**Benchtop spin coater for substrates to 100 mm**

**Who and why**
- University and small company labs that coat a few substrates a day with photoresist. They work in a crowded fume hood and have their own vacuum pump.
- They need repeatable films, quick cleaning and a machine that survives spilt solvent.

**Business**
- 300 machines a year.
- Selling price €4,500; works cost €1,800 at most.
- Tooling for the whole machine: €10,000 at most.

**Substrates and process**
- SEMI M1 wafers of 100 mm with a primary flat (47.3 mm from the centre), and glass plates up to 100 x 100 x 2 mm.
- A centred substrate overhangs its support by at least 2 mm all round, so that resist stays off the support.
- Speed to 7,000 rpm; ramps of 5,000 rpm/s with the heaviest plate.
- Support face true within 0.05 mm at its edge.
- The operator watches the film form.

**Size and mass**
- Closed, with everything that sticks out but without cord and hose: 300 wide, 360 deep, 230 mm high.
- 12 kg at most, since one person carries it.

**Connections**
- IEC C14 mains inlet, 100 to 240 V, 200 W at most.
- Vacuum hose of 6 mm outside diameter, 60 to 90 kPa below the room.

**Safety**
- IEC 61010-1.
- Opening the cover stops the substrate within 1 s from any speed.
- A dip in the machine's mains must not release a spinning substrate.
- The cover opens with less than 15 N and stays open.

**Solvents and cleaning**
- Photoresist, acetone and isopropanol; 10 to 35 °C.
- Parts that catch thrown resist come out without tools.
- Up to 20 ml of liquid sucked into the vacuum line must not reach valves or pump.
- A spill into the coating area, even during cleaning, must not reach motor or electrics.

The designer's answer:

**What the substrate asks of the drive**

The heaviest load is the glass plate: 50 g, with 0.83e-4 kg m² of its own. With chuck, spindle and rotor the total is about 2.1e-4 kg m². A ramp of 5,000 rpm/s (524 rad/s²) takes 2.1e-4 x 524 = 0.11 N m, and the shaft seals add an estimated 0.007. A motor of 0.12 N m, 0.30 peak and 8,000 rpm covers this. At top speed it gives 0.12 x 838 = 100 W, so a 24 V supply of 150 W is enough, and the mains input stays near 170 W.

At 60 kPa the chuck's grooved circle of 83.5 mm holds with 5,480 mm² x 0.06 = 330 N. With a friction of 0.2 at a mean radius of 28 mm, that resists 1.8 N m. The hardest braking asks about 0.12 N m of the plate.

**Getting vacuum through a spinning shaft**

One option is a belt drive with the motor beside a hollow spindle. It fits the width, but adds a second pair of bearings, two pulleys and a tensioner. Another is a solid-shaft motor with a vacuum gland above it. That gland would hold swallowed resist right over the motor's bearing.

I choose a hollow-shaft servo motor on a NEMA 23 flange. A stainless spindle runs right through it, with a bore of 3.5 mm from the chuck to below the motor. Liquid falls straight down into a polypropylene cup. The spindle ends 14.5 mm above the cup's floor, so the cup holds 1,590 mm² x 14.5 = 23 ml before the liquid reaches it. Air leaves through the trap's roof to the valve.

The valve is open to the pump without current. A mains dip therefore leaves the substrate held for as long as the pump runs.

**Stacking it under 230 mm**

From the bench up: 9 mm of feet, 40.5 of vacuum collar and trap, 58 of motor, 8 of motor plate, 39 to the chuck's face, 33 to the deck, and 11.5 to the top of the lid. That makes 199 mm. The cup's grip stands 5 mm out under the base, still 4 mm clear of the bench.

The case is 255 mm wide, which leaves 18.5 mm of flat deck on each side of the bowl's flange of 215 mm. The screen lies on a front that slopes 33° from upright, ahead of the bowl, where it can be read from above.

**Keeping solvent where it belongs**

The bowl could be fixed, with a drain hose, but then resist dries in bowl and hose. A bowl without a drain that lifts out goes to the sink instead. It is stainless 304, 190 mm inside and 60 deep, so a centred wafer clears its wall by 45 mm.

Under it a drip well, welded into the deck, catches spills while the bowl is out. Its floor closes round the spindle cover with a rubber grommet. A lip seal in that cover and a PTFE splash collar above it guard the shaft. The well drains through an 8 mm hole and a pipe that ends under the base.

**A chuck that comes off by hand**

The chuck is hard-anodised aluminium. Its flat face is 90 mm: a wafer's flat lies 47.3 mm out, which leaves 2.3 mm of overhang. The hub pushes onto the spindle's nose. Ramps on its end turn two drive pins into a slot, and an O-ring seals the joint.

**The lid as window and guard**

An all-plastic lid would be light, but acetone crazes clear plastics. The lid is a 10 mm aluminium plate with a 2 mm borosilicate pane toward the solvent and 3 mm of polycarbonate over it against splinters. The polycarbonate is bonded to its ledge; the pane is held from below by an aluminium ring on four knurled screws.

The lid weighs 1.4 kg at 0.13 m from the hinge: 1.8 N m. Two torque hinges add 1.4 N m, so the finger recess, 0.248 m out, takes 3.2 / 0.248 = 12.9 N. Friction holds the lid from about 40° up.

A lid lock would need an actuator and a way to free it without power. Braking takes 2.1e-4 x 838 / 0.30 = 0.59 s from 8,000 rpm, which a quick hand can beat, so it does not replace a lock. A magnet in the lid works a reed switch through the deck, which is why the hood is aluminium.

**Chassis and case**

Motor stand, power supply, drive, valve and control board stand on a 6 mm aluminium plate, which also spreads their heat. In steel of the same thickness it would weigh 1.7 kg more and use up over half of the mass margin. The plate lies in a 1.5 mm steel base tray. The hood's front, slope and deck are one folded 2 mm sheet with two welded sides.

**Processes that €10,000 of tooling allows**

Moulds for a case alone would use up the tooling budget, so nothing needs a mould or a press die.
- Case and bracket sheets are laser-cut and bent, in 1.5 mm steel or 2 mm aluminium, with one inner bend radius for each apart from the rolled edges.
- Bowl and well are spun over simple mandrels, which asks for round shapes and generous floor radii (10 mm).
- Chuck, spindle, collars, cover and cup are turned from bar; lid and screen bezel are milled.
- Painted parts stay out of the resist's normal path. The window ring and the drip well are bare aluminium instead.

**Bought parts**

Motor, servo drive, braking resistor, power supply, filter, inlet, touch display, valve, vacuum switch, hinges, seals and fittings are bought. The hollow-shaft motor is the critical one, and its sizes must be agreed with the supplier.

**Order of assembly**

1. Build the spindle unit on its plate: cover and seal, motor, spindle, then the vacuum collar from below.
2. Fit supply, posts, brackets, drive and filter to the chassis, then the spindle unit and the drain pipe.
3. Screw the chassis into the base; add hatch, cup and rear panel, and wire up.
4. Lower the finished hood, plugging in its leads on the way, and screw it from beneath and behind.
5. Drop in bowl and chuck; fit the lid.

**Check against the brief**

- Size: met, 255 x 319.5 x 199 mm over the hinges.
- Mass: about 9.5 kg estimated; to be weighed.
- Overhang: met for the flat that the brief gives, 2.3 mm there and 5 mm elsewhere. A wafer with a longer flat, or one more than 0.3 mm off centre, can leave less than 2 mm. SEMI M1 allows a flat 35 mm long, 46.8 mm from the centre: 1.8 mm, missed. The chuck's face must shrink to 89 mm for it.
- Speed and ramp: met by calculation, 8,000 rpm and 0.117 N m before air drag, against 0.12 continuous and 0.30 peak.
- Face true within 0.05 mm: to be tested. The chuck seats on a ring only 9 mm across, so an error there grows tenfold at the rim. That leaves 0.005 mm for the seat, even on a spindle that runs true. The tilt from seat, spindle fit and bearings has to be added up before release; if it is too much, the seat must become wider or the spindle's fit closer.
- View of the film: met, through a 140 mm window.
- Mains: met, C14 inlet and about 170 W. Vacuum: met, 6 mm push-in port.
- Stop within 1 s: 0.59 s calculated with the mains on; to be tested. Missed in a mains cut, when the drive may not brake. Without a lock, a fast hand can also reach a turning chuck at any time. The lid needs a lock that springs shut and is freed only at standstill, or with a tool when the machine is dead. Its actuator, the sensing of standstill and its way through the deck have to be worked out; no spill may follow it to the electrics.
- Mains dip: met while the pump runs. Missed for a pump on the same failed mains. For that, the pump hose needs a non-return valve and a reservoir, sized by a leak test to hold until the chuck stands.
- Lid: 12.9 N calculated, and it stays open; to be tested with real hinges.
- Swallowed liquid: the cup holds 23 ml; whether the air stream carries drops on from a nearly full cup is to be tested. The cup unscrews only with the machine tipped back, which can pour a full one into the spindle and the vacuum switch's hose. So a syringe comes with the machine, to empty and rinse the cup first, from above through the spindle's bore. Its tube is 2.5 mm thick and 200 mm long, for the 143 mm from the spindle's nose to the cup's floor.
- Spills: to be tested. The well's floor is flat, so a film of liquid stays in it. The rest runs onto the bench near the hatch's vents; how acetone vapour is kept from igniting in the case is still to be worked out before release.
- Solvents: to be tested on seals and hoses. The well is masked when the hood is painted, since acetone can soften paint.
- Tool-free cleaning: met for chuck, bowl, window and ring. Countersunk screws would keep window and ring in the lid, to be wiped in place; the knurled heads of 12 mm turn by hand. The open lid leans back 10°, so the pane rests in it while the ring comes off. The pane lies too deep in its seat to be gripped, so the lid is then lowered to about 60°, where the hinges still hold it, and the pane tips out into a hand. The bonded polycarbonate stays in the lid as a guard, and is wiped with isopropanol only.
- IEC 61010-1: to be tested, including a plate that breaks loose (29 J at 8,000 rpm) and the fanless case at 35 °C.
- Works cost and tooling: not costed. Sheet work, spinning and bar turning serve both.

The model that follows does not have the lid's lock, the non-return valve, the reservoir and the chuck's face of 89 mm yet. I will not release it without them.

design.py (build123d, millimetres) builds the pieces and their assembly, and ends with product, the parts list, where each made piece names the folder of its shop programs. Its other words: bodies: what moves as one, the first standing still; joins: how the copies of a body hold; joints: a tree, each at 0 in the pose drawn; after: joints that move first; holds_by: the pair that keeps a setting, or hand, or load; lifted: off the floor for this move; stops: copies that meet at the end of a range; order: each copy with the way it comes from, and how far; show: about six seconds of the product at work; comes_out: pulls right out; yearly: how many are made in a year; spec: the ratings, loads, sizes and flows of such a product; drives: what moves each axis; tools: tool points with their payload; harnesses: wires and cables with their ends, holds and runs, cut to length; tolerances: datums, sizes and fits that matter, by piece. Part 1 of 3:

FILE: design.py
"""Benchtop spin coater for substrates to 100 mm. x to the right, y from the front face rearward, z from the bench."""

import math

from build123d import *


# ---------------------------------------------------------------- case
WIDTH = 255
DEPTH = 312
HEIGHT = 199
EDGE_R = 20  # the four long edges
FOOT_D, FOOT_H = 13, 9
FOOT_X, FOOT_FRONT_Y = 97.5, 20
FOOT_REAR_Y = 277
FOOT_STUD = 7  # M4
SEAM_Z = 36  # the hood stands on the base here
KNEE_Z = 106.5  # the front begins to slope here
SLOPE = 33  # from upright
DECK_Z = 187.5
DECK_W = 252
AXIS_Y = 181  # spindle, bowl and window
STEEL_T = 1.5  # base, rear panel and brackets, and their inner bend radius
HOOD_T = 2  # aluminium, which passes the lid magnet's field
HOOD_BEND = 2  # inner radius of the two creases
BACK_Y = DEPTH - STEEL_T  # the rear panel's inner face
FLOOR_Z = FOOT_H + STEEL_T
CEILING_Z = DECK_Z - HOOD_T
LIP_W, LIP_H, LIP_RELIEF = 120, 20, 2  # the base's rear lip
LIP_SCREW_X, LIP_SCREW_Z = 45, 21
HATCH_W, HATCH_L, HATCH_R, HATCH_GAP = 114, 78, 8, 0.5  # lies flush in the base, under the chassis's window
HATCH_HOLE, HATCH_SCREWS = 64, [(x, AXIS_Y + y) for x in (-50, 50) for y in (-30, 30)]  # the hole passes the trap
VENT_W, VENT_X, VENT_PITCH, VENT_LENGTHS = 3, 36, 5.5, (56, 48, 34)  # slots in the hatch, to both sides of the trap
TAB_W, TAB_LEG, TAB_FOOT, TAB_NUT = 24, 42, 20, 12  # the hood's angle tabs
FRONT_TAB_X, REAR_TAB_Z = 55, 95
BRACKET_Y, BRACKET_SLANT, BRACKET_REACH, BRACKET_NUT = 137, 14, 36, 28  # the hood's side brackets
RAIL_L, RAIL_LEG, RAIL_T = 230, 25, 5  # angle under the hinges
RAIL_SCREW_Z = 170
CORNER_R = 4  # corners of chassis and brackets

CLEAR = {2: 2.4, 3: 3.4, 4: 4.5, 5: 5.5}  # ISO 273 clearance holes
WIDE_M3 = 4  # clearance hole over a thread that is welded in
PITCH = {2: 0.4, 3: 0.5, 4: 0.7, 5: 0.8}  # ISO 261 coarse threads
THREAD_MOUTH, THREAD_RUN_OUT = 0.2, 2  # chamfer of a tapped hole, and the pitches that its core is drilled deeper
DRILL_POINT = 140  # carbide drills
EDGE_BREAK, LEAD_IN = 0.3, 0.5  # chamfers of 45 degrees
RAMP_L, RAMP_H = 1.5, 0.5  # lead-in for a seal or an O-ring
SINK = 2.24  # ISO 10642 head diameter over thread diameter
WASHER_T = 0.5  # ISO 7089 M3
BONDED_BORE, BONDED_D, BONDED_T = 3.6, 7.5, 1  # bonded seal M3
LOCK_BORE, LOCK_D, LOCK_T, LOCK_TEETH = 4.3, 8, 0.5, 8  # DIN 6797 A toothed washer M4, pressed flat
CLINCH_HOLE = 4.2  # M3 clinch nuts and standoffs
STUD_HOLE = 4  # M4 clinch studs, reamed

# ---------------------------------------------------------------- screen
SCREEN_UP = 47.5  # its middle, up the slope from the knee
OPENING_W, OPENING_H = 101, 60
BEVEL = 1.5
BEZEL_LIP = 2
BEZEL_W, BEZEL_H, BEZEL_T, BEZEL_R = 126, 78, 8, 4
BEZEL_HOLE = 5  # clears the studs' flanges
POCKET_W, POCKET_H, POCKET_R = 107, 68.6, 2
LCD_W, LCD_H, LCD_T = 105.5, 67.2, 4.1  # 4.3 inch panel with touch glass
LCD_BOARD_W, LCD_BOARD_H = 124, 74
LCD_SOCKET_X, LCD_SOCKET_H = 30, 7
SCREEN_GASKET_T = 3  # foam, squeezed to 1.9
SCREEN_STUDS = [(x, y) for x in (-58, 58) for y in (-33, 33)]
PCB_T = 1.6

# ---------------------------------------------------------------- lid
LID_T = 10
LID_Z = HEIGHT - LID_T
GRIP_W, GRIP_H, GRIP_Y = 45, 5, 68  # finger recess, and its back wall
RECESS_R = 3  # corners of the finger recess and the hinges' seats
WINDOW_D = 140
PANE_D, PANE_T, GUARD_T = 150, 2, 3  # glass against the solvents, and polycarbonate over it against splinters
PANE_GASKET_T, PANE_GASKET_SET = 1.5, 1  # closed-cell foam on both sides of the pane, free and squeezed
RING_D, RING_T, RING_SUNK = 186, 3, 1.5
RING_SCREW_R = 84  # the knurled heads clear the bowl's wall by 5
PAD_D, PAD_T = 15, 3
PAD_X, PAD_Y = 103, 98  # from the window's middle
PAD_SUNK = PAD_T - (LID_Z - DECK_Z)
MAGNET_D, MAGNET_T = 8, 3  # above the front right pad
HINGE_X = 74
HINGE_L, HINGE_LEAF, HINGE_KNUCKLE, HINGE_KNUCKLES = 65, 22, 7, 5
HINGE_T, HINGE_PIN = 2, 3
HINGE_PIN_END = 0.5  # stands out of the last knuckle
HINGE_SHUT = 0.2  # between the leaves
HINGE_HOLE_Y, HINGE_HOLE_PITCH = 16, 23
HINGE_DOG, HINGE_DOG_ANGLE = 2, 130  # stop dogs between the knuckles
HINGE_Y, HINGE_Z = DEPTH + 4, DECK_Z + HINGE_T + HINGE_SHUT / 2
HINGE_SUNK = 2 * HINGE_T + HINGE_SHUT - (LID_Z - DECK_Z)
LID_OPEN = 100
RING_THREAD, HINGE_THREAD = 6, 4.8  # depth of the lid's blind M3 holes
PANE_SEAT_D, PANE_SUNK = PANE_D + 0.8, RING_SUNK + PANE_T + 2 * PANE_GASKET_SET + GUARD_T
RING_SEAT_D, PAD_SEAT_D, MAGNET_SEAT_D = RING_D + 0.6, PAD_D + 0.4, MAGNET_D + 0.2
HINGE_SEAT_L, HINGE_SEAT_W = HINGE_L + 1, HINGE_LEAF + 0.5  # its width counts from the pin

# ---------------------------------------------------------------- rear panel
INLET_X, INLET_Z = 91, 42
INLET_CUT_W, INLET_CUT_H = 47.5, 27.5  # IEC 60320 C14 with fuse and switch
INLET_SCREW_PITCH = 40
INLET_W, INLET_H, INLET_T, INLET_BEHIND = 51.5, 31, 3, 24
INLET_SOCKET, INLET_SWITCH, ROCKER_TILT = -13.5, 14, 9
INLET_TAB = 8
PORT_X, PORT_Z = -91, 20
PORT_THREAD, PORT_THREAD_L, PORT_OUTSIDE, PORT_INSIDE = 12, 20, 7, 23  # M12 x 1 bulkhead union
HOSE_D = 6

# ---------------------------------------------------------------- chassis and motor stand
CHASSIS_W, CHASSIS_T = 212, 6
CHASSIS_FRONT_Y, CHASSIS_REAR_Y = 5, 304
CHASSIS_NOTCH_X, CHASSIS_NOTCH_Y = -79, 286  # clears the vacuum port
CHASSIS_WINDOW_W, CHASSIS_WINDOW_L, CHASSIS_WINDOW_R = 100, 68, 25  # passes air, and the vacuum collar with its fittings
CHASSIS_Z = FLOOR_Z + CHASSIS_T
CHASSIS_SCREWS = [(x, y) for x in (-72, 72) for y in (110, 296)]
POST_D, POST_H, POST_PITCH, POST_THREAD = 16, 91, 84, 12
PLATE_W, PLATE_T, PLATE_R = 104, 8, 10
PLATE_Z = CHASSIS_Z + POST_H
PLATE_TOP = PLATE_Z + PLATE_T
MOTOR_W, MOTOR_PILOT, MOTOR_PILOT_H, MOTOR_PITCH = 57, 38.1, 1.6, 47.14  # NEMA 23
MOTOR_FLANGE, MOTOR_L, ENCODER_D, ENCODER_L = 5, 48, 46, 10
END_PILOT, END_PILOT_H, END_THREAD = 24, 1.5, 8.5  # on the end shield that holds the encoder, with three M3
SHAFT_D, SHAFT_BORE, SHAFT_L = 17, 10, 15  # hollow, 10 H7 right through; its length counts from the flange
SET_SCREW_L, SET_SCREW_DOWN = 4, 3.5  # two M4 in the shaft's end, a quarter turn apart
ROTOR_D, ROTOR_L, ROTOR_DOWN = 28, 24, 12
MOTOR_LEAD_X, MOTOR_LEAD_DOWN, MOTOR_LEAD_OUT = 6, 36, 31

# ---------------------------------------------------------------- spindle cover, heights from the motor plate
COVER_D, COVER_RIM, COVER_ROOF = 42, 11.5, 12.5  # its roof falls outward, into the drip well
COVER_SPIGOT_D, COVER_SPIGOT_H = MOTOR_PILOT + 0.06, 4.5  # pressed into the plate
COVER_ROOM_D, COVER_CEILING, COVER_BORE = 32, 6.5, 18.5
COVER_SEAL_BORE, COVER_SEAL_D, COVER_SEAL_H, COVER_SEAL_UP = 14, 22, 4, 7.5  # in a seat of 22 H8
CHIMNEY_D, CHIMNEY_H = 26, 15  # stands up round the seal, under the splash collar
KEY_HOLE, KEY_HOLE_UP = 5, SHAFT_L - SET_SCREW_DOWN - PLATE_T  # two M5 pass the set screws, and are then plugged
PLUG_SUNK = 0.5

# ---------------------------------------------------------------- vacuum collar, depths from the motor's end shield
COLLAR_Z = PLATE_Z - MOTOR_L - ENCODER_L
COLLAR_D, COLLAR_H, COLLAR_SCREW_R = 46, 40.5, 17  # it ends level with the hatch
BELL_D, BELL_DOWN, BELL_BORE, ROOF_DOWN = 62, 21.5, 52, 24  # its lower end is the head of the trap
HEAD_SEAT_D, HEAD_SEAT_DOWN = 8, 18  # the screws' heads lie sunk in the trap's roof, on bonded seals
COLLAR_RECESS = 3.5  # takes the motor's pilot
BREATHER_D, BREATHER_DOWN = 2, 2.2  # a worn seal draws its air here, and none through the motor
SEAL_BORE, SEAL_D, SEAL_H = 6, 16, 5
SEAL_SEAT_OVER = 0.05  # upper limit of its seat
SEAL_PRESS, LIP_GRIP = 0.08, 0.3  # a seal's case is so much larger than its seat, and its free lip smaller than its journal
SEAL_DOWN = COLLAR_RECESS + RAMP_L + SEAL_H
CHAMBER_D = 12  # under the seal; it is open only downward, so its air keeps a flooded trap from seal and sensing port
COLLAR_FLAT, PORT_SEAT_D, PORT_SPREAD = 21, 16, 25  # spot faces of the two fittings, so many degrees to either side of -x
OUTLET_D, OUTLET_DOWN, RISER_D, RISER_R = 4.5, 13, 4, 10.5  # the air leaves by a riser in the trap's roof
SENSE_D, SENSE_DOWN = 2.5, 12  # from the chamber to the vacuum switch
G18_D, G18_CORE, G18_PITCH = 9.73, 8.8, 0.907  # ISO 228 G1/8
G18_L, G18_DEEP, G18_CORE_DEEP = 6, 8, 10  # lengths of stem, port and core hole

# ---------------------------------------------------------------- trap cup, heights from the collar's lower end
CUP_Z = COLLAR_Z - COLLAR_H
CUP_D, CUP_H, CUP_GRIP_H = BELL_BORE - 0.2, 16, 5  # its knurled grip stands out under the hatch
CUP_BORE, CUP_DEEP, CUP_FLOOR_R = 45, 17, 2  # 23 ml up to the spindle's end
CUP_THREAD, CUP_PITCH, CUP_THREAD_L, BELL_THREAD_L, CUP_RELIEF_W = 56, 1.5, 9, 9.5, 2.3  # M56 x 1.5; lengths with the reliefs
CUP_RELIEF_D = CUP_THREAD - 1.5 * CUP_PITCH
CUP_RING_BORE, CUP_RING_CORD, CUP_RING_UP = 48, 2, 13.2  # keeps the thread dry
CUP_GROOVE_D, CUP_GROOVE_W = 48.8, 2.6  # squeezes that O-ring by a fifth

# ---------------------------------------------------------------- drip well
WELL_D, WELL_DEPTH, WELL_T, WELL_FLOOR_R = 195, 63, 1.5, 10  # inside; its rim centres the bowl
WELL_Z = DECK_Z - WELL_DEPTH
WELL_HOLE = 50
DECK_HOLE = WELL_D + 2 * WELL_T + 0.4  # the well's rim is welded into it
GROMMET_D, GROMMET_BORE, GROMMET_LIP = 58, 40, 2  # the spindle cover squeezes it by a fifth
DRAIN_X, DRAIN_Y, DRAIN_HOLE = -70, 176, 8  # in the well's floor, on the side away from the mains
DRAIN_GASKET_T, DRAIN_GASKET_SET = 8, 5.5  # closed-cell foam between well and pipe, free and squeezed
PIPE_D, PIPE_BORE, PIPE_H = 20, 10, WELL_Z - WELL_T - DRAIN_GASKET_SET - CHASSIS_Z
PIPE_THREAD, PIPE_PITCH, PIPE_RELIEF_W = 16, 1, 1.5  # M16 x 1 in the chassis
PIPE_RELIEF_D = PIPE_THREAD - 1.5 * PIPE_PITCH
SPOUT_D, SPOUT_TO, SPOUT_HOLE = 13, 11.5, 14.5  # it ends 4 under the base

# ---------------------------------------------------------------- bowl and chuck
BOWL_D, BOWL_FLANGE_D = 190, 215
BOWL_DEPTH, BOWL_T, BOWL_FLOOR_R, BOWL_RIM_R = 60, 0.8, 10, 2
BOWL_Z = DECK_Z - BOWL_DEPTH
BOWL_HOLE = 48
NECK_D, NECK_BORE, NECK_MOUTH, NECK_SPIGOT_D = 50, 46, 26, BOWL_HOLE - 0.1  # the bowl meets the well before the mouth can meet the chuck
NECK_SHOULDER, NECK_H, NECK_RIM = 10, 17.5, 1.5
CHUCK_D, CHUCK_T = 94, 5  # substrates under 100 need a smaller chuck on the same nose
CHUCK_FACE_D = 90  # a SEMI M1 100 mm wafer overhangs it by 5, and by 2.3 at its primary flat; a bevel falls from it to the rim
CHUCK_BEVEL = (CHUCK_D - CHUCK_FACE_D) / 2
CHUCK_Z = DECK_Z - 33  # its face
GROOVE_RINGS, GROOVE_RAYS, GROOVE_FIRST_R, GROOVE_PITCH = 6, 6, 8.5, 6.5
GROOVE_W, GROOVE_DEEP = 1.5, 0.6
GROOVE_RADII = [GROOVE_FIRST_R + k * GROOVE_PITCH for k in range(GROOVE_RINGS)]
CHUCK_HOLE = 3
HUB_D, HUB_ROOT_R, CHUCK_H = 20, 2, 20.5
SOCKET_D, SOCKET_DEEP = 12, 17  # 12 H7; its floor rests on the spindle's end
GLAND_D, GLAND_L, GLAND_CONE = 10, 4, 2  # the socket's narrow end; the O-ring meets it only once the pins are in the slot
SLOT_W, SLOT_DEEP = 2.1, 9  # takes the drive pins
HUB_RAMP = 6  # the hub's whole end is four helical ramps, which turn the pins into the slot

# ---------------------------------------------------------------- spindle, heights from the end of the motor's shaft
SPINDLE_Z, NOSE_Z = PLATE_Z + SHAFT_L, CHUCK_Z - CHUCK_H + SOCKET_DEEP
SHOULDER_D, SHOULDER_H = COVER_SEAL_BORE, 5.5  # stands on the motor's shaft, and is the journal of the cover's seal
NOSE_D, NOSE_H, TIP_D, TIP_L = 11.96, NOSE_Z - SPINDLE_Z, 9.96, 4.5
SHANK_D, SHANK_L, LAND_L = 9.99, 73, 16  # lies in the motor's shaft on a land at each end
WAIST_D = SHAFT_BORE - 2 * RAMP_H  # between the lands
FLAT_L, FLAT_R = 6, 4.5  # two flats for the set screws
TAIL_TO = SPINDLE_Z - COLLAR_Z + ROOF_DOWN + 3  # the tail ends inside the cup, and throws its drops against the cup's wall
RELIEF_W, RELIEF_DEEP = 1.5, 0.2  # run-outs for the grinding wheel
SPINDLE_BORE = 3.5  # clear from end to end, for a cleaning rod or a syringe's tube
CENTRE_D, TAIL_CENTRE_D = 5, 4.2  # centres of 60 degrees
ORING_BORE, ORING_CORD, ORING_GROOVE, ORING_DOWN = 7.5, 1.5, 2, 2.5
PIN_D, PIN_HOLE, PIN_L, PIN_DOWN = 2, 1.98, 8, 9.5  # two drive pins, which end at the bore
PIN_HOLE_OVER = 0.017  # upper limit of their reamed holes, for pins of class m6
SPLASH_D, SPLASH_BORE, SPLASH_H, SPLASH_RIM = 36, 11.9, 2, 1.5
SPLASH_HUB_D, SPLASH_HUB_L = 17, 3.5  # stands on the spindle's shoulder
SKIRT_T, SKIRT_L = 1.5, 2.5  # hangs round the cover's chimney
SPLASH_RING_BORE, SPLASH_RING_CORD, SPLASH_RING_DOWN = 12, 1, 1  # grips and seals when the PTFE has crept
SPLASH_GROOVE_D, SPLASH_GROOVE_W = 13.6, 1.3  # squeezes that O-ring by a fifth
SPLASH_Z = SPINDLE_Z + SHOULDER_H + SPLASH_HUB_L

# ---------------------------------------------------------------- valve and vacuum switch
VALVE_WALL_X = -100  # the bracket's inner face
VALVE_BRACKET_Y, VALVE_BRACKET_L, VALVE_BRACKET_H, VALVE_BRACKET_FOOT = 232, 78, 100, 42
VALVE_BRACKET_SCREWS = [(-67, 203), (-67, 261)]
VALVE_Y, VALVE_Z = 210, 32  # its ports' axis, under the collar's outlet and over the rear port
VALVE_W, VALVE_L, VALVE_H, VALVE_PORT_UP, COIL_H = 25, 30, 28, 7.5, 30
VALVE_HOLES = [(-8, 14), (8, 14)]  # along y and z, from the ports' axis
VALVE_VENT_D, VALVE_VENT_L, VALVE_VENT_HOLE = 10, 19, 11.5  # it runs down through bracket, chassis and base, and ends outside
VALVE_X = VALVE_WALL_X + VALVE_W / 2
SWITCH_Y, SWITCH_Z = 245, 100
SWITCH_W, SWITCH_H, SWITCH_EAR, SWITCH_PITCH, SWITCH_PORT = 28, 24, 3, 36, 28  # its port points down
TRIM_X, TRIM_Y, TRIM_D, TRIM_H = -80, SWITCH_Y + 8, 5, 2  # the switch's setting screw, which points down
TRIM_HOLE = 10  # through base, chassis and bracket; it passes a screwdriver, but no finger
FITTING_HEX, FITTING_HEX_H, FITTING_D, FITTING_L = 13, 5, 11.8, 19  # push-in fittings for 6 mm hose
FITTING_BORE, FITTING_INSERT = 4.5, 15

# ---------------------------------------------------------------- electrics
SUPPLY_X, SUPPLY_Y = -22, 75
SUPPLY_L, SUPPLY_W, SUPPLY_H, SUPPLY_STEP, SUPPLY_FLOOR = 159, 97, 30, 17, 1.5
SUPPLY_HOLES = [(x, y) for x in (-58.5, 58.5) for y in (-38.5, 38.5)]
SUPPLY_THREAD = 3  # depth of its M3 holes, which a screw may enter by 2 only
SUPPLY_KEY_HOLE = 8  # in the base; its screws come out through them
SUPPLY_BOARD_Z = 5
TERMINALS, TERMINAL_PITCH, TERMINAL_H, TERMINAL_Y = 7, 9.5, 17, -12.25  # L, N, earth, 0 V twice, 24 V twice
DRIVE_X, DRIVE_Y = -5, 270
DRIVE_L, DRIVE_W, DRIVE_H, DRIVE_PLATE, DRIVE_COVER, DRIVE_SOCKET_DEEP = 96, 60, 26, 3, 78, 9.5
DRIVE_HOLES = [(x, y) for x in (-44, 44) for y in (-20, 20)]
DRIVE_SOCKETS = {"power": (28, 5, 8.5, 9), "phases": (11, 5, 12.5, 9), "feedback": (-14, 2, 23, 6.5), "control": (-20, 18, 18, 6.5),
                 "resistor": (26, -16, 6, 10.2)}  # x, y, length, width
RESISTOR_Y, RESISTOR_L, RESISTOR_W, RESISTOR_H = 228, 42, 16, 12  # the braking resistor, between the rear posts
RESISTOR_EAR, RESISTOR_PITCH, RESISTOR_LEAD_X = 2, 52, 17
FILTER_X, FILTER_Y = 82, 200
FILTER_W, FILTER_L, FILTER_H, FILTER_EAR, FILTER_PITCH = 36, 38, 26, 1, 50
FILTER_TAB, FILTER_TAB_PITCH, FILTER_TAB_UP, FILTER_POT_W, FILTER_POT_H = 8, 20, 17, 28, 13
BOARD_WALL_Y = 125  # the bracket's front face
BOARD_BRACKET_W, BOARD_BRACKET_H, BOARD_BRACKET_FOOT, BOARD_FOOT_W, BOARD_HEAD_H = 108, 104, 20, 64, 71
BOARD_BRACKET_SCREWS = [(-22, 137), (22, 137)]
BOARD_W, BOARD_H, BOARD_Z, BOARD_R, BOARD_HOLE = 100, 66, 87, 2, 3.2
BOARD_HOLES = [(x, y) for x in (-45, 45) for y in (-28, 28)]
BOARD_PLUGS = {"J1": (41, -14), "J2": (-41, -12), "J3": (-41, 18), "J4": (-41, 5), "J5": (33, 25), "J6": (20, 25), "J8": (-33, 27)}
STANDOFF_L = 8
BOARD_Y = BOARD_WALL_Y + STEEL_T - STANDOFF_L
EARTH_STUDS = [(60, 254), (92, 105), (55, 290)]  # the cord's earth; the bonds of supply and hood; of the rear panel
PANEL_STUD_X, PANEL_STUD_Z = 50, 75
EARTH_TAB_Y, EARTH_TAB_Z = 112, 110  # it carries the hood's steel earth stud
LUG_T, STUD_FLANGE_H = 0.8, 1  # ring terminals and weld studs
REED_L, REED_W, REED_H, REED_FLANGE, REED_PITCH, REED_HOLE_X = 28, 8, 6, 3, 16, 9
REED_X, REED_Y = PAD_X - 8, AXIS_Y - PAD_Y  # off the magnet's axis, where its field runs along the reed
BUZZER_X, BUZZER_Y = -69, 136  # it looks down through chassis and base
BUZZER_D, BUZZER_H, BUZZER_EAR, BUZZER_PITCH, BUZZER_LEAD_R, BUZZER_WINDOW = 24, 5, 1.5, 30, 10, 24.5
SOUND_HOLE_D, SOUND_HOLE_R, SOUND_HOLE_COUNT = 4, 6.5, 6  # round one in the middle
MOUNT_W, MOUNT_H = 12.5, 4  # adhesive mounts for cable ties
CHASSIS_MOUNTS = [(80, 135), (57, 160), (57, 235)]
HOOD_MOUNTS = [(52, 68)]
PLATE_MOUNT = (-45, AXIS_Y)  # under the motor plate; it keeps the control wires above the hoses

UP = (Align.CENTER, Align.CENTER, Align.MIN)
DOWN = (Align.CENTER, Align.CENTER, Align.MAX)
TO_FRONT, TO_REAR, TO_LEFT, TO_RIGHT, TO_FLOOR = Rot(90, 0, 0), Rot(-90, 0, 0), Rot(0, -90, 0), Rot(0, 90, 0), Rot(180, 0, 0)  # where a piece's z points


def circle_of(radius, count, start=0):
    return [(radius * math.cos(a), radius * math.sin(a)) for a in (math.radians(start + k * 360 / count) for k in range(count))]


def square_of(pitch):
    return [(x * pitch / 2, y * pitch / 2) for x in (-1, 1) for y in (-1, 1)]


def slope_y(z):
    """The sloped front's outer face at height z."""
    return (z - KNEE_Z) * math.tan(math.radians(SLOPE))


def port_seat(turn, depth):
    """A fitting's seat on the vacuum collar, z outward."""
    return Rot(0, 0, turn) * Pos(-COLLAR_FLAT, 0, -depth) * TO_LEFT


FEET = [(x, y) for x in (-FOOT_X, FOOT_X) for y in (FOOT_FRONT_Y, FOOT_REAR_Y)]
WALL_X = WIDTH / 2 - HOOD_T
HOOD_SCREWS = [(s * FRONT_TAB_X, HOOD_T + TAB_NUT) for s in (-1, 1)] + [(s * (WALL_X - BRACKET_NUT), BRACKET_Y) for s in (-1, 1)]
REAR_SCREWS = [(s * x, z) for x, z in ((LIP_SCREW_X, LIP_SCREW_Z), (WALL_X - TAB_NUT, REAR_TAB_Z), (HINGE_X, RAIL_SCREW_Z)) for s in (-1, 1)]
INLET_SCREWS = [(INLET_X, INLET_Z + s * INLET_SCREW_PITCH / 2) for s in (-1, 1)]
HINGE_SCREWS = [(s * HINGE_X + k * HINGE_HOLE_PITCH, HINGE_Y - HINGE_HOLE_Y) for s in (-1, 1) for k in (-1, 0, 1)]
RING_SCREWS = circle_of(RING_SCREW_R, 4, 45)
PADS = [(x, y) for x in (-PAD_X, PAD_X) for y in (-PAD_Y, PAD_Y)]
POSTS = [(x, AXIS_Y + y) for x, y in square_of(POST_PITCH)]
COLLAR_SCREWS = circle_of(COLLAR_SCREW_R, 3)
COLLAR_PORTS = [(PORT_SPREAD, OUTLET_DOWN, OUTLET_D, COLLAR_FLAT - RISER_R + RISER_D / 4),
                (-PORT_SPREAD, SENSE_DOWN, SENSE_D, COLLAR_FLAT - SEAL_BORE / 2)]  # turn, depth, bore, its length
RISER = circle_of(RISER_R, 1, 180 + PORT_SPREAD)[0]
SUPPLY_SCREWS = [(SUPPLY_X + x, SUPPLY_Y + y) for x, y in SUPPLY_HOLES]
DRIVE_SCREWS = [(DRIVE_X + x, DRIVE_Y + y) for x, y in DRIVE_HOLES]
RESISTOR_SCREWS = [(s * RESISTOR_PITCH / 2, RESISTOR_Y) for s in (-1, 1)]
FILTER_SCREWS = [(FILTER_X, FILTER_Y + s * FILTER_PITCH / 2) for s in (-1, 1)]
FILTER_POLES = [FILTER_X + s * FILTER_TAB_PITCH / 2 for s in (1, -1)]  # live, neutral
BUZZER_SCREWS = [(BUZZER_X + s * BUZZER_PITCH / 2, BUZZER_Y) for s in (-1, 1)]
SOUND_HOLES = [(BUZZER_X + x, BUZZER_Y + y) for x, y in [(0, 0), *circle_of(SOUND_HOLE_R, SOUND_HOLE_COUNT)]]
VALVE_SCREWS = [(VALVE_Y + y, VALVE_Z + z) for y, z in VALVE_HOLES]
VALVE_PORTS = [way * Pos(0, 0, out) for way, out in ((TO_FRONT, VALVE_L / 2), (TO_REAR, VALVE_L / 2), (TO_FLOOR, VALVE_PORT_UP))]  # chuck, pump, vent
SWITCH_SCREWS = [(SWITCH_Y + s * SWITCH_PITCH / 2, SWITCH_Z) for s in (-1, 1)]
REED_STUDS = [(REED_X + s * REED_PITCH / 2, REED_Y + REED_HOLE_X) for s in (-1, 1)]
SCREEN = Pos(0, 0, KNEE_Z) * Rot(90 - SLOPE, 0, 0) * Pos(0, SCREEN_UP, -HOOD_T)  # on the slope's inner face, z outward


# ================================================================ shared sketches and bodies
def case_section(inset=0):
    """The case seen from the front."""
    with BuildSketch() as section:
        with Locations((0, (FOOT_H + HEIGHT) / 2)):
            RectangleRounded(WIDTH - 2 * inset, HEIGHT - FOOT_H - 2 * inset, EDGE_R - inset)
    return section.sketch


def hood_profile(inset=0):
    """The hood seen from the right, from the seam up."""
    deck = DECK_Z - inset
    knee = KNEE_Z - inset * math.tan(math.radians(SLOPE / 2))
    brow = slope_y(deck) + inset / math.cos(math.radians(SLOPE))
    with BuildSketch() as profile:
        Polygon((inset, 0), (BACK_Y, 0), (BACK_Y, deck - SEAM_Z), (brow, deck - SEAM_Z), (inset, knee - SEAM_Z), align=None)
        fillet([v for v in profile.vertices() if v.Y > 0 and v.X < AXIS_Y], HOOD_BEND + HOOD_T - inset)
    return profile.sketch


def hatch_outline(gap=0):
    with BuildSketch() as outline:
        RectangleRounded(HATCH_W + 2 * gap, HATCH_L + 2 * gap, HATCH_R + gap)
    return outline.sketch


def angle_section(foot, leg, t):
    """A right-angled bend with its outer corner at the origin and an inner radius of one thickness."""
    with BuildSketch() as section:
        Polygon((0, 0), (foot, 0), (foot, t), (t, t), (t, leg), (0, leg), align=None)
        fillet(corners(section, (t, t)), t)
        fillet(corners(section, (0, 0)), 2 * t)
    return section.sketch


def turned(*points):
    """The body of revolution about z of an outline of (radius, height)."""
    with BuildPart() as body:
        with BuildSketch(Plane.XZ):
            Polygon(*points, align=None)
        revolve(axis=Axis.Z)
    return body.part


def drilled(d, depth):
    """A blind hole down from z = 0, with the drill's point."""
    return turned((0, 0), (0, -depth - d / 2 / math.tan(math.radians(DRILL_POINT / 2))), (d / 2, -depth), (d / 2, 0))


def tapped(d, depth):
    """A blind thread down from z = 0, with its chamfer and the deeper core hole."""
    with BuildPart() as hole:
        add(drilled(d - PITCH[d], depth + THREAD_RUN_OUT * PITCH[d]))
        Cylinder(d / 2, depth, align=DOWN)
        Cone(d / 2, d / 2 + THREAD_MOUTH, THREAD_MOUTH, align=DOWN)
    return hole.part


def corners(sketch, *points):
    """The vertices of a sketch at these points."""
    return [sketch.vertices().sort_by_distance((*point, 0))[0] for point in points]


def hexagon(across_flats, height):
    with BuildPart() as prism:
        with BuildSketch():
            RegularPolygon(across_flats / 2, 6, major_radius=False)
        extrude(amount=height)
    return prism.part


# ================================================================ base and rear panel
def make_base():
    """Origin: under the middle of the case's front edge."""
    high = SEAM_Z - FOOT_H
    with BuildPart() as base:
        with BuildSketch(Plane.XZ.offset(-STEEL_T)):
            with Locations((0, -FOOT_H)):
                add(case_section())
                add(case_section(STEEL_T), mode=Mode.SUBTRACT)
            Rectangle(2 * WIDTH, 2 * high, mode=Mode.INTERSECT)
        extrude(amount=-(BACK_Y - STEEL_T))
        with BuildSketch():  # room for the lip's bend, and its reliefs
            with Locations((0, BACK_Y)):
                Rectangle(LIP_W + LIP_RELIEF, 4 * STEEL_T)
                with GridLocations(LIP_W + LIP_RELIEF, 0, 2, 1):
                    SlotOverall(4 * STEEL_T + 2 * LIP_RELIEF, LIP_RELIEF, rotation=90)
        extrude(amount=STEEL_T, mode=Mode.SUBTRACT)
        with BuildSketch(Plane((0, BACK_Y, 0), x_dir=(0, -1, 0), z_dir=(-1, 0, 0))):
            add(angle_section(4 * STEEL_T, LIP_H, STEEL_T))
        extrude(amount=LIP_W / 2, both=True)
        with BuildSketch(Plane.XZ.offset(-BACK_Y)):
            with Locations(*[(s * LIP_SCREW_X, LIP_SCREW_Z - FOOT_H) for s in (-1, 1)]):
                Circle(CLINCH_HOLE / 2)
        extrude(amount=STEEL_T, mode=Mode.SUBTRACT)
        with BuildSketch():
            with Locations(*FEET, *CHASSIS_SCREWS):
                Circle(CLEAR[4] / 2)
            with Locations(*HOOD_SCREWS):
                Circle(WIDE_M3 / 2)
            with Locations(*SUPPLY_SCREWS):
                Circle(SUPPLY_KEY_HOLE / 2)
            with Locations(*SOUND_HOLES):
                Circle(SOUND_HOLE_D / 2)
            with Locations((TRIM_X, TRIM_Y)):
                Circle(TRIM_HOLE / 2)
            with Locations((VALVE_X, VALVE_Y)):
                Circle(VALVE_VENT_HOLE / 2)
            with Locations((DRAIN_X, DRAIN_Y)):
                Circle(SPOUT_HOLE / 2)
            with Locations((0, AXIS_Y)):
                add(hatch_outline(HATCH_GAP))
        extrude(amount=STEEL_T, mode=Mode.SUBTRACT)
    return base.part


def make_hatch():
    """Origin: the middle of its underside. The vacuum collar and its seal come out through it."""
    with BuildPart() as hatch:
        with BuildSketch():
            add(hatch_outline())
            for k, length in enumerate(VENT_LENGTHS):
                with GridLocations(2 * (VENT_X + k * VENT_PITCH), 0, 2, 1):
                    SlotOverall(length, VENT_W, rotation=90, mode=Mode.SUBTRACT)
        extrude(amount=STEEL_T)
        Hole(HATCH_HOLE / 2)
        with Locations(*[(x, y - AXIS_Y) for x, y in HATCH_SCREWS]):
            Hole(CLEAR[4] / 2)
    return hatch.part


def make_base_front():
    with BuildPart() as front:
        with BuildSketch(Plane.XZ):
            with Locations((0, -FOOT_H)):
                add(case_section())
            Rectangle(2 * WIDTH, 2 * (SEAM_Z - FOOT_H), mode=Mode.INTERSECT)
        extrude(amount=-STEEL_T)
    return front.part


def make_rear_panel():
    """Origin: the middle of its outer face's lower edge."""
    with BuildPart() as panel:
        with BuildSketch(Plane.XZ.shift_origin((0, 0, -FOOT_H))):
            add(case_section())
            Rectangle(2 * WIDTH, 2 * (DECK_Z - HINGE_SHUT), mode=Mode.INTERSECT)
            with Locations((INLET_X, INLET_Z)):
                RectangleRounded(INLET_CUT_W, INLET_CUT_H, 2, mode=Mode.SUBTRACT)
            with Locations(*INLET_SCREWS):
                Circle(CLINCH_HOLE / 2, mode=Mode.SUBTRACT)
            with Locations((PORT_X, PORT_Z)):
                Circle(PORT_THREAD / 2 + 0.2, mode=Mode.SUBTRACT)
            with Locations(*REAR_SCREWS):
                Circle(WIDE_M3 / 2, mode=Mode.SUBTRACT)
        extrude(amount=STEEL_T)
    return panel.part


def make_chassis():
    """Origin: its underside, below the middle of the case's front."""
    with BuildPart() as chassis:
        with BuildSketch() as outline:
            half = CHASSIS_W / 2
            Polygon((-half, CHASSIS_FRONT_Y), (half, CHASSIS_FRONT_Y), (half, CHASSIS_REAR_Y), (CHASSIS_NOTCH_X, CHASSIS_REAR_Y),
                    (CHASSIS_NOTCH_X, CHASSIS_NOTCH_Y), (-half, CHASSIS_NOTCH_Y), align=None)
            fillet(outline.vertices(), CORNER_R)
            with Locations((0, AXIS_Y)):
                RectangleRounded(CHASSIS_WINDOW_W, CHASSIS_WINDOW_L, CHASSIS_WINDOW_R, mode=Mode.SUBTRACT)
        extrude(amount=CHASSIS_T)
        with Locations((DRAIN_X, DRAIN_Y)):
            Hole(PIPE_THREAD / 2)  # M16 x 1
        with Locations((VALVE_X, VALVE_Y)):
            Hole(VALVE_VENT_HOLE / 2)
        with Locations((BUZZER_X, BUZZER_Y)):
            Hole(BUZZER_WINDOW / 2)
        with Locations((TRIM_X, TRIM_Y)):
            Hole(TRIM_HOLE / 2)
        with Locations(*BUZZER_SCREWS):
            Hole(2 / 2)  # M2
        with Locations(*FEET, *CHASSIS_SCREWS, *HATCH_SCREWS, *VALVE_BRACKET_SCREWS, *BOARD_BRACKET_SCREWS):
            Hole(4 / 2)  # M4
        with Locations(*EARTH_STUDS):
            Hole(STUD_HOLE / 2)
        with Locations(*DRIVE_SCREWS, *RESISTOR_SCREWS, *FILTER_SCREWS):
            Hole(3 / 2)  # M3
        with Locations(*HOOD_SCREWS):
            Hole(CLEAR[4] / 2)
        for d, places in ((5, POSTS), (3, SUPPLY_SCREWS)):
            with Locations(*[Pos(x, y) * Rot(180, 0, 0) for x, y in places]):
                CounterSinkHole(CLEAR[d] / 2, SINK * d / 2, counter_sink_angle=90)
    return chassis.part


# ================================================================ hood
def make_hood():
    """Front, slope and deck. Origin: the middle of its lower front edge."""
    with BuildPart() as hood:
        with BuildSketch(Plane.YZ):
            add(hood_profile())
            add(hood_profile(HOOD_T), mode=Mode.SUBTRACT)
        extrude(amount=WIDTH, both=True)
        with BuildSketch(Plane.XZ):  # its edges follow the sides
            with Locations((0, -SEAM_Z)):
                add(case_section())
            Rectangle(2 * WIDTH, 2 * (CEILING_Z - SEAM_Z), mode=Mode.INTERSECT)
            Rectangle(DECK_W, 2 * HEIGHT)
        extrude(amount=DEPTH, both=True, mode=Mode.INTERSECT)
        with BuildSketch(Plane(Pos(0, 0, -SEAM_Z) * SCREEN)):
            Rectangle(OPENING_W, OPENING_H)
        extrude(amount=2 * HOOD_T, both=True, mode=Mode.SUBTRACT)
        with Locations((0, AXIS_Y, DECK_Z - SEAM_Z)):
            Hole(DECK_HOLE / 2, HOOD_T)
        with Locations(*[(x, y, DECK_Z - SEAM_Z) for x, y in HINGE_SCREWS]):
            Hole(WIDE_M3 / 2, HOOD_T)
    return hood.part


def make_right_side():
    """Origin: its outer face, on the seam, level with the case's front."""
    straight = HEIGHT - EDGE_R - SEAM_Z
    run, rise = DECK_W / 2 - (WIDTH / 2 - EDGE_R), DECK_Z - HOOD_T - SEAM_Z - straight  # the roll ends under the deck's edge
    with BuildPart() as side:
        with BuildSketch(Plane.XZ):
            with Locations((-WIDTH / 2, -SEAM_Z)):
                add(case_section())
                add(case_section(HOOD_T), mode=Mode.SUBTRACT)
            Polygon((-EDGE_R, 0), (2 * run - EDGE_R, 0), (2 * run - EDGE_R, straight + 2 * rise), (-EDGE_R, straight), align=None, mode=Mode.INTERSECT)
        extrude(amount=-BACK_Y)
        with BuildSketch(Plane.YZ):
            add(hood_profile(HOOD_T))
        extrude(amount=EDGE_R, both=True, mode=Mode.INTERSECT)
    return side.part


def make_left_side():
    with BuildPart() as side:
        add(make_right_side())
        mirror(about=Plane.YZ, mode=Mode.REPLACE)
    return side.part


def angle_tab(hole):
    """Origin: the middle of its heel. The leg is welded to the hood; the foot lies along x."""
    with BuildPart() as tab:
        with BuildSketch(Plane.XZ):
            add(angle_section(TAB_FOOT, TAB_LEG, HOOD_T))
        extrude(amount=TAB_W / 2, both=True)
        with Locations((TAB_NUT, 0)):
            Hole(hole / 2)
    return tab.part


def make_hood_tab():
    """Takes a clinch nut."""
    return angle_tab(CLINCH_HOLE)


def make_earth_tab():
    """Takes a steel clinch stud, whose head would show in the hood's own sheet."""
    return angle_tab(STUD_HOLE)


def make_side_bracket():
    """Like the tab, with two bends of 45 degrees that clear the base's round edge."""
    shift = HOOD_T * math.tan(math.radians(45 / 2))
    outer = [(0, BRACKET_SLANT), (BRACKET_SLANT, 0)]
    inner = [(BRACKET_SLANT + shift, HOOD_T), (HOOD_T, BRACKET_SLANT + shift)]
    with BuildPart() as bracket:
        with BuildSketch(Plane.XZ) as section:
            Polygon((0, TAB_LEG), *outer, (BRACKET_REACH, 0), (BRACKET_REACH, HOOD_T), *inner, (HOOD_T, TAB_LEG), align=None)
            fillet(corners(section, *inner), HOOD_BEND)
            fillet(corners(section, *outer), HOOD_BEND + HOOD_T)
        extrude(amount=TAB_W / 2, both=True)
        with Locations((BRACKET_NUT, 0)):
            Hole(CLINCH_HOLE / 2)
    return bracket.part


def make_hinge_rail():
    """Origin: the middle of its heel, under the deck's rear edge."""
    with BuildPart() as rail:
        with BuildSketch(Plane.YZ):
            Polygon((0, 0), (-RAIL_LEG, 0), (-RAIL_LEG, -RAIL_T), (-RAIL_T, -RAIL_T), (-RAIL_T, -RAIL_LEG), (0, -RAIL_LEG), align=None)
        extrude(amount=RAIL_L / 2, both=True)
        with Locations(*[(x, y - BACK_Y) for x, y in HINGE_SCREWS]):
            Hole(3 / 2)  # M3
        with Locations(*[Pos(s * HINGE_X, 0, RAIL_SCREW_Z - DECK_Z + HOOD_T) * Rot(-90, 0, 0) for s in (-1, 1)]):
            Hole(3 / 2)  # M3
    return rail.part


def make_drip_well():
    """Keeps spills, vapour and, while the bowl is out, hands from the electrics. Origin: the middle of its floor's upper face."""
    r, t = WELL_D / 2, WELL_T
    with BuildPart() as well:
        with BuildSketch(Plane.XZ) as section:
            Polygon((WELL_HOLE / 2, -t), (r + t, -t), (r + t, WELL_DEPTH), (r, WELL_DEPTH), (r, 0), (WELL_HOLE / 2, 0), align=None)
            fillet(corners(section, (r, 0)), WELL_FLOOR_R)
            fillet(corners(section, (r + t, -t)), WELL_FLOOR_R + t)
        revolve(axis=Axis.Z)
        with Locations((DRAIN_X, DRAIN_Y - AXIS_Y)):
            Hole(DRAIN_HOLE / 2)
    return well.part


def make_drain_pipe():
    """Origin: the middle of the shoulder that stands on the chassis. It leads spills and vapour from the well out under the base."""
    bore, spout, relief, crest, body = PIPE_BORE / 2, SPOUT_D / 2, PIPE_RELIEF_D / 2, PIPE_THREAD / 2, PIPE_D / 2
    with BuildPart() as pipe:
        with BuildSketch(Plane.XZ) as section:
            Polygon((bore, -SPOUT_TO), (spout, -SPOUT_TO), (spout, -CHASSIS_T), (crest, -CHASSIS_T), (crest, -PIPE_RELIEF_W),
                    (relief, -PIPE_RELIEF_W), (relief, 0), (body, 0), (body, PIPE_H), (bore, PIPE_H), align=None)
            chamfer(corners(section, (spout, -SPOUT_TO), (crest, -CHASSIS_T)), LEAD_IN)
        revolve(axis=Axis.Z)
    return pipe.part


def make_drain_gasket():
    """Sticks on the pipe's end; the well comes down on it with the hood."""
    with BuildPart() as gasket:
        Cylinder(PIPE_D / 2, DRAIN_GASKET_T, align=UP)
        Hole(PIPE_BORE / 2)
    return gasket.part


def make_screen_bezel():
    """Origin: the middle of the face that lies on the hood."""
    with BuildPart() as bezel:
        with BuildSketch():
            RectangleRounded(BEZEL_W, BEZEL_H, BEZEL_R)
        extrude(amount=-BEZEL_T)
        with BuildSketch(Plane.XY.offset(-BEZEL_LIP)):
            RectangleRounded(POCKET_W, POCKET_H, POCKET_R)
        extrude(amount=-BEZEL_T, mode=Mode.SUBTRACT)
        Box(OPENING_W - 2 * BEVEL, OPENING_H - 2 * BEVEL, 2 * BEZEL_T, mode=Mode.SUBTRACT)
        chamfer(bezel.faces().sort_by(Axis.Z)[-1].inner_wires()[0].edges(), BEVEL)
        with Locations(*SCREEN_STUDS):
            Hole(BEZEL_HOLE / 2)
    return bezel.part


def make_screen_gasket():
    with BuildPart() as gasket:
        with BuildSketch():
            RectangleRounded(POCKET_W - 0.4, POCKET_H - 0.4, POCKET_R)
            Rectangle(OPENING_W - 2 * BEVEL - 1.5, OPENING_H - 2 * BEVEL - 3, mode=Mode.SUBTRACT)
        extrude(amount=-SCREEN_GASKET_T)
    return gasket.part


# ================================================================ lid
def make_lid():
    """Origin: its underside, at the window's middle."""
    rear = DEPTH - AXIS_Y
    with BuildPart() as lid:
        with BuildSketch(Plane.YZ):
            Polygon((slope_y(LID_Z) - AXIS_Y, 0), (rear, 0), (rear, LID_T), (slope_y(HEIGHT) - AXIS_Y, LID_T), align=None)
        extrude(amount=WIDTH / 2, both=True)
        with BuildSketch(Plane.XZ):
            with Locations((0, -LID_Z)):
                add(case_section())
        extrude(amount=DEPTH, both=True, mode=Mode.INTERSECT)
        Hole(WINDOW_D / 2)
        Cylinder(PANE_SEAT_D / 2, PANE_SUNK, align=UP, mode=Mode.SUBTRACT)
        Cylinder(RING_SEAT_D / 2, RING_SUNK, align=UP, mode=Mode.SUBTRACT)
        with BuildSketch():  # finger recess
            with Locations((0, -AXIS_Y)):
                RectangleRounded(GRIP_W, 2 * GRIP_Y, RECESS_R)
        extrude(amount=GRIP_H, mode=Mode.SUBTRACT)
        with BuildSketch():  # seats of the hinges
            with Locations(*[(s * HINGE_X, HINGE_Y - AXIS_Y) for s in (-1, 1)]):
                RectangleRounded(HINGE_SEAT_L, 2 * HINGE_SEAT_W, RECESS_R)
        extrude(amount=HINGE_SUNK, mode=Mode.SUBTRACT)
        with Locations(*PADS):
            Cylinder(PAD_SEAT_D / 2, PAD_SUNK, align=UP, mode=Mode.SUBTRACT)
        with Locations((PAD_X, -PAD_Y, PAD_SUNK)):
            Cylinder(MAGNET_SEAT_D / 2, MAGNET_T, align=UP, mode=Mode.SUBTRACT)
        with Locations(*[Pos(x, y, RING_SUNK) * Rot(180, 0, 0) for x, y in RING_SCREWS]):
            add(tapped(3, RING_THREAD), mode=Mode.SUBTRACT)
        with Locations(*[Pos(x, y - AXIS_Y, HINGE_SUNK) * Rot(180, 0, 0) for x, y in HINGE_SCREWS]):
            add(tapped(3, HINGE_THREAD), mode=Mode.SUBTRACT)
    return lid.part


def make_window():
    with BuildPart() as pane:
        Cylinder(PANE_D / 2, PANE_T, align=UP)
    return pane.part

def make_window_guard():
    """Lies in the lid over the pane, which keeps the solvents from it."""
    with BuildPart() as guard:
        Cylinder(PANE_D / 2, GUARD_T, align=UP)
    return guard.part


def make_window_gasket():
    with BuildPart() as gasket:
        Cylinder(PANE_D / 2, PANE_GASKET_T, align=UP)
        Hole(WINDOW_D / 2 + 0.5)
    return gasket.part


def make_window_ring():
    """Origin: the middle of the face that lies on the lid and presses the pane's gasket."""
    with BuildPart() as ring:
        Cylinder(RING_D / 2, RING_T, align=UP)
        Hole(WINDOW_D / 2)
        with Locations(*RING_SCREWS):
            Hole(CLEAR[3] / 2)
    return ring.part


# ================================================================ bowl and chuck
def make_bowl():
    """Origin: the middle of its floor's underside."""
    r, t = BOWL_D / 2, BOWL_T
    bends = {(r + t, 0): BOWL_FLOOR_R + t, (r + t, BOWL_DEPTH): BOWL_RIM_R, (r, BOWL_DEPTH + t): BOWL_RIM_R + t, (r, t): BOWL_FLOOR_R}
    with BuildPart() as bowl:
        with BuildSketch(Plane.XZ) as section:
            Polygon((BOWL_HOLE / 2, 0), (r + t, 0), (r + t, BOWL_DEPTH), (BOWL_FLANGE_D / 2, BOWL_DEPTH),
                    (BOWL_FLANGE_D / 2, BOWL_DEPTH + t), (r, BOWL_DEPTH + t), (r, t), (BOWL_HOLE / 2, t), align=None)
            for corner, radius in bends.items():
                fillet(corners(section, corner), radius)
        revolve(axis=Axis.Z)
    return bowl.part


def make_bowl_neck():
    """Keeps liquid off the spindle. Its spigot lies in the bowl's floor."""
    spigot, mouth = NECK_SPIGOT_D / 2, NECK_MOUTH / 2
    with BuildPart() as neck:
        with BuildSketch(Plane.XZ) as section:
            Polygon((NECK_BORE / 2, 0), (spigot, 0), (spigot, BOWL_T), (NECK_D / 2, BOWL_T), (NECK_D / 2, NECK_SHOULDER), (mouth + NECK_RIM, NECK_H),
                    (mouth, NECK_H), (mouth, NECK_H - NECK_RIM), (NECK_BORE / 2, NECK_SHOULDER - 1), align=None)
            chamfer(corners(section, (mouth, NECK_H)), EDGE_BREAK)
        revolve(axis=Axis.Z)
    return neck.part


def chuck_blank():
    """The chuck as it is turned."""
    socket, gland, hub, rim, floor = SOCKET_D / 2, GLAND_D / 2, HUB_D / 2, CHUCK_D / 2, SOCKET_DEEP - CHUCK_H
    with BuildPart() as blank:
        with BuildSketch(Plane.XZ) as section:
            Polygon((CHUCK_HOLE / 2, 0), (CHUCK_HOLE / 2, floor), (gland, floor),
                    (gland, floor - GLAND_L), (socket, floor - GLAND_L - GLAND_CONE),  # lead-in for the O-ring
                    (socket, -CHUCK_H), (hub, -CHUCK_H), (hub, -CHUCK_T), (rim, -CHUCK_T), (rim, 0), align=None)
            fillet(corners(section, (hub, -CHUCK_T)), HUB_ROOT_R)
            chamfer(corners(section, (socket, -CHUCK_H), (hub, -CHUCK_H), (rim, -CHUCK_T)), EDGE_BREAK)
            chamfer(corners(section, (rim, 0)), CHUCK_BEVEL)
        revolve(axis=Axis.Z)
    return blank.part


def hub_ramps():
    """What four ramps take from a hub's end at z = 0: they rise from two crests on y to the slot on x."""
    with BuildPart() as ramps:
        with BuildLine():
            Helix(4 * HUB_RAMP, HUB_RAMP, HUB_D / 2, center=(0, 0, HUB_RAMP), direction=(0, 0, -1))
        with BuildSketch(Plane.XZ):
            with Locations((-HUB_D / 2, HUB_RAMP)):
                Rectangle(HUB_D - GLAND_D, 2 * HUB_RAMP, align=(Align.CENTER, Align.MAX))
        sweep(is_frenet=True)
        mirror(about=Plane.XZ)
        mirror(about=Plane.YZ)
    return ramps.part


def make_chuck():
    """Origin: the middle of its face."""
    with BuildPart() as chuck:
        add(chuck_blank())
        with BuildSketch():
            for radius in reversed(GROOVE_RADII):
                Circle(radius + GROOVE_W / 2)
                Circle(radius - GROOVE_W / 2, mode=Mode.SUBTRACT)
            for k in range(GROOVE_RAYS // 2):
                Rectangle(2 * GROOVE_RADII[-1], GROOVE_W, rotation=k * 360 / GROOVE_RAYS)
        extrude(amount=-GROOVE_DEEP, mode=Mode.SUBTRACT)
        with Locations((0, 0, -CHUCK_H)):
            Box(2 * HUB_D, SLOT_W, 2 * SLOT_DEEP, mode=Mode.SUBTRACT)  # drive slot
            add(hub_ramps(), mode=Mode.SUBTRACT)
    return chuck.part


# ================================================================ spindle unit
def make_post():
    with BuildPart() as post:
        Cylinder(POST_D / 2, POST_H, align=UP)
        chamfer(post.edges().filter_by(GeomType.CIRCLE), LEAD_IN)
        with Locations(Pos(0, 0, POST_H), Rot(180, 0, 0)):
            add(tapped(5, POST_THREAD), mode=Mode.SUBTRACT)
    return post.part


def make_motor_plate():
    with BuildPart() as plate:
        with BuildSketch():
            RectangleRounded(PLATE_W, PLATE_W, PLATE_R)
        extrude(amount=PLATE_T)
        Hole(MOTOR_PILOT / 2)  # H7; centres the motor from below and the cover from above
        chamfer(plate.edges(Select.LAST).filter_by(GeomType.CIRCLE), LEAD_IN)
        with Locations(*square_of(POST_PITCH)):
            Hole(CLEAR[5] / 2)
        with Locations(*square_of(MOTOR_PITCH)):
            Hole(4 / 2)  # M4
    return plate.part


def make_spindle():
    """Origin: under its shoulder. It runs through the motor's hollow shaft, and leads the vacuum from the chuck to the collar without a joint."""
    tail, shank, waist, shoulder, nose, tip = SEAL_BORE / 2, SHANK_D / 2, WAIST_D / 2, SHOULDER_D / 2, NOSE_D / 2, TIP_D / 2
    with BuildPart() as spindle:
        with BuildSketch(Plane.XZ) as section:
            Polygon((0, -TAIL_TO), (tail - RAMP_H, -TAIL_TO), (tail, RAMP_L - TAIL_TO),  # lead-in for the seal
                    (tail, -SHANK_L), (shank, -SHANK_L),
                    (shank, LAND_L - SHANK_L), (waist, LAND_L + RAMP_L - SHANK_L), (waist, -LAND_L - RAMP_L), (shank, -LAND_L),
                    (shank, 0), (shoulder - RAMP_H, 0), (shoulder, RAMP_L),  # lead-in for the cover's seal
                    (shoulder, SHOULDER_H), (nose, SHOULDER_H),
                    (nose, NOSE_H - TIP_L - GLAND_CONE), (tip, NOSE_H - TIP_L), (tip, NOSE_H), (0, NOSE_H), align=None)
            chamfer(corners(section, (shank, -SHANK_L), (tip, NOSE_H)), LEAD_IN)
            with Locations((tail, -SHANK_L - RELIEF_W / 2), (shank, -RELIEF_W / 2), (nose, SHOULDER_H + RELIEF_W / 2)):
                Rectangle(2 * RELIEF_DEEP, RELIEF_W, mode=Mode.SUBTRACT)
            with Locations((tip, NOSE_H - ORING_DOWN)):
                Rectangle(TIP_D - ORING_BORE, ORING_GROOVE, mode=Mode.SUBTRACT)
        revolve(axis=Axis.Z)
        with Locations(Pos(0, 0, -TAIL_TO) * TO_FLOOR):
            CounterSinkHole(SPINDLE_BORE / 2, TAIL_CENTRE_D / 2, counter_sink_angle=60)
        with Locations((0, 0, NOSE_H)):
            CounterSinkHole(SPINDLE_BORE / 2, CENTRE_D / 2, CENTRE_D, counter_sink_angle=60)
        with Locations(Pos(0, 0, NOSE_H - PIN_DOWN) * TO_RIGHT):
            Hole(PIN_HOLE / 2)
        with Locations(*[Pos(0, 0, -SET_SCREW_DOWN) * way * Pos(0, 0, FLAT_R) for way in (TO_FRONT, TO_LEFT)]):
            Box(FLAT_L, FLAT_L, FLAT_R, align=UP, mode=Mode.SUBTRACT)
    return spindle.part
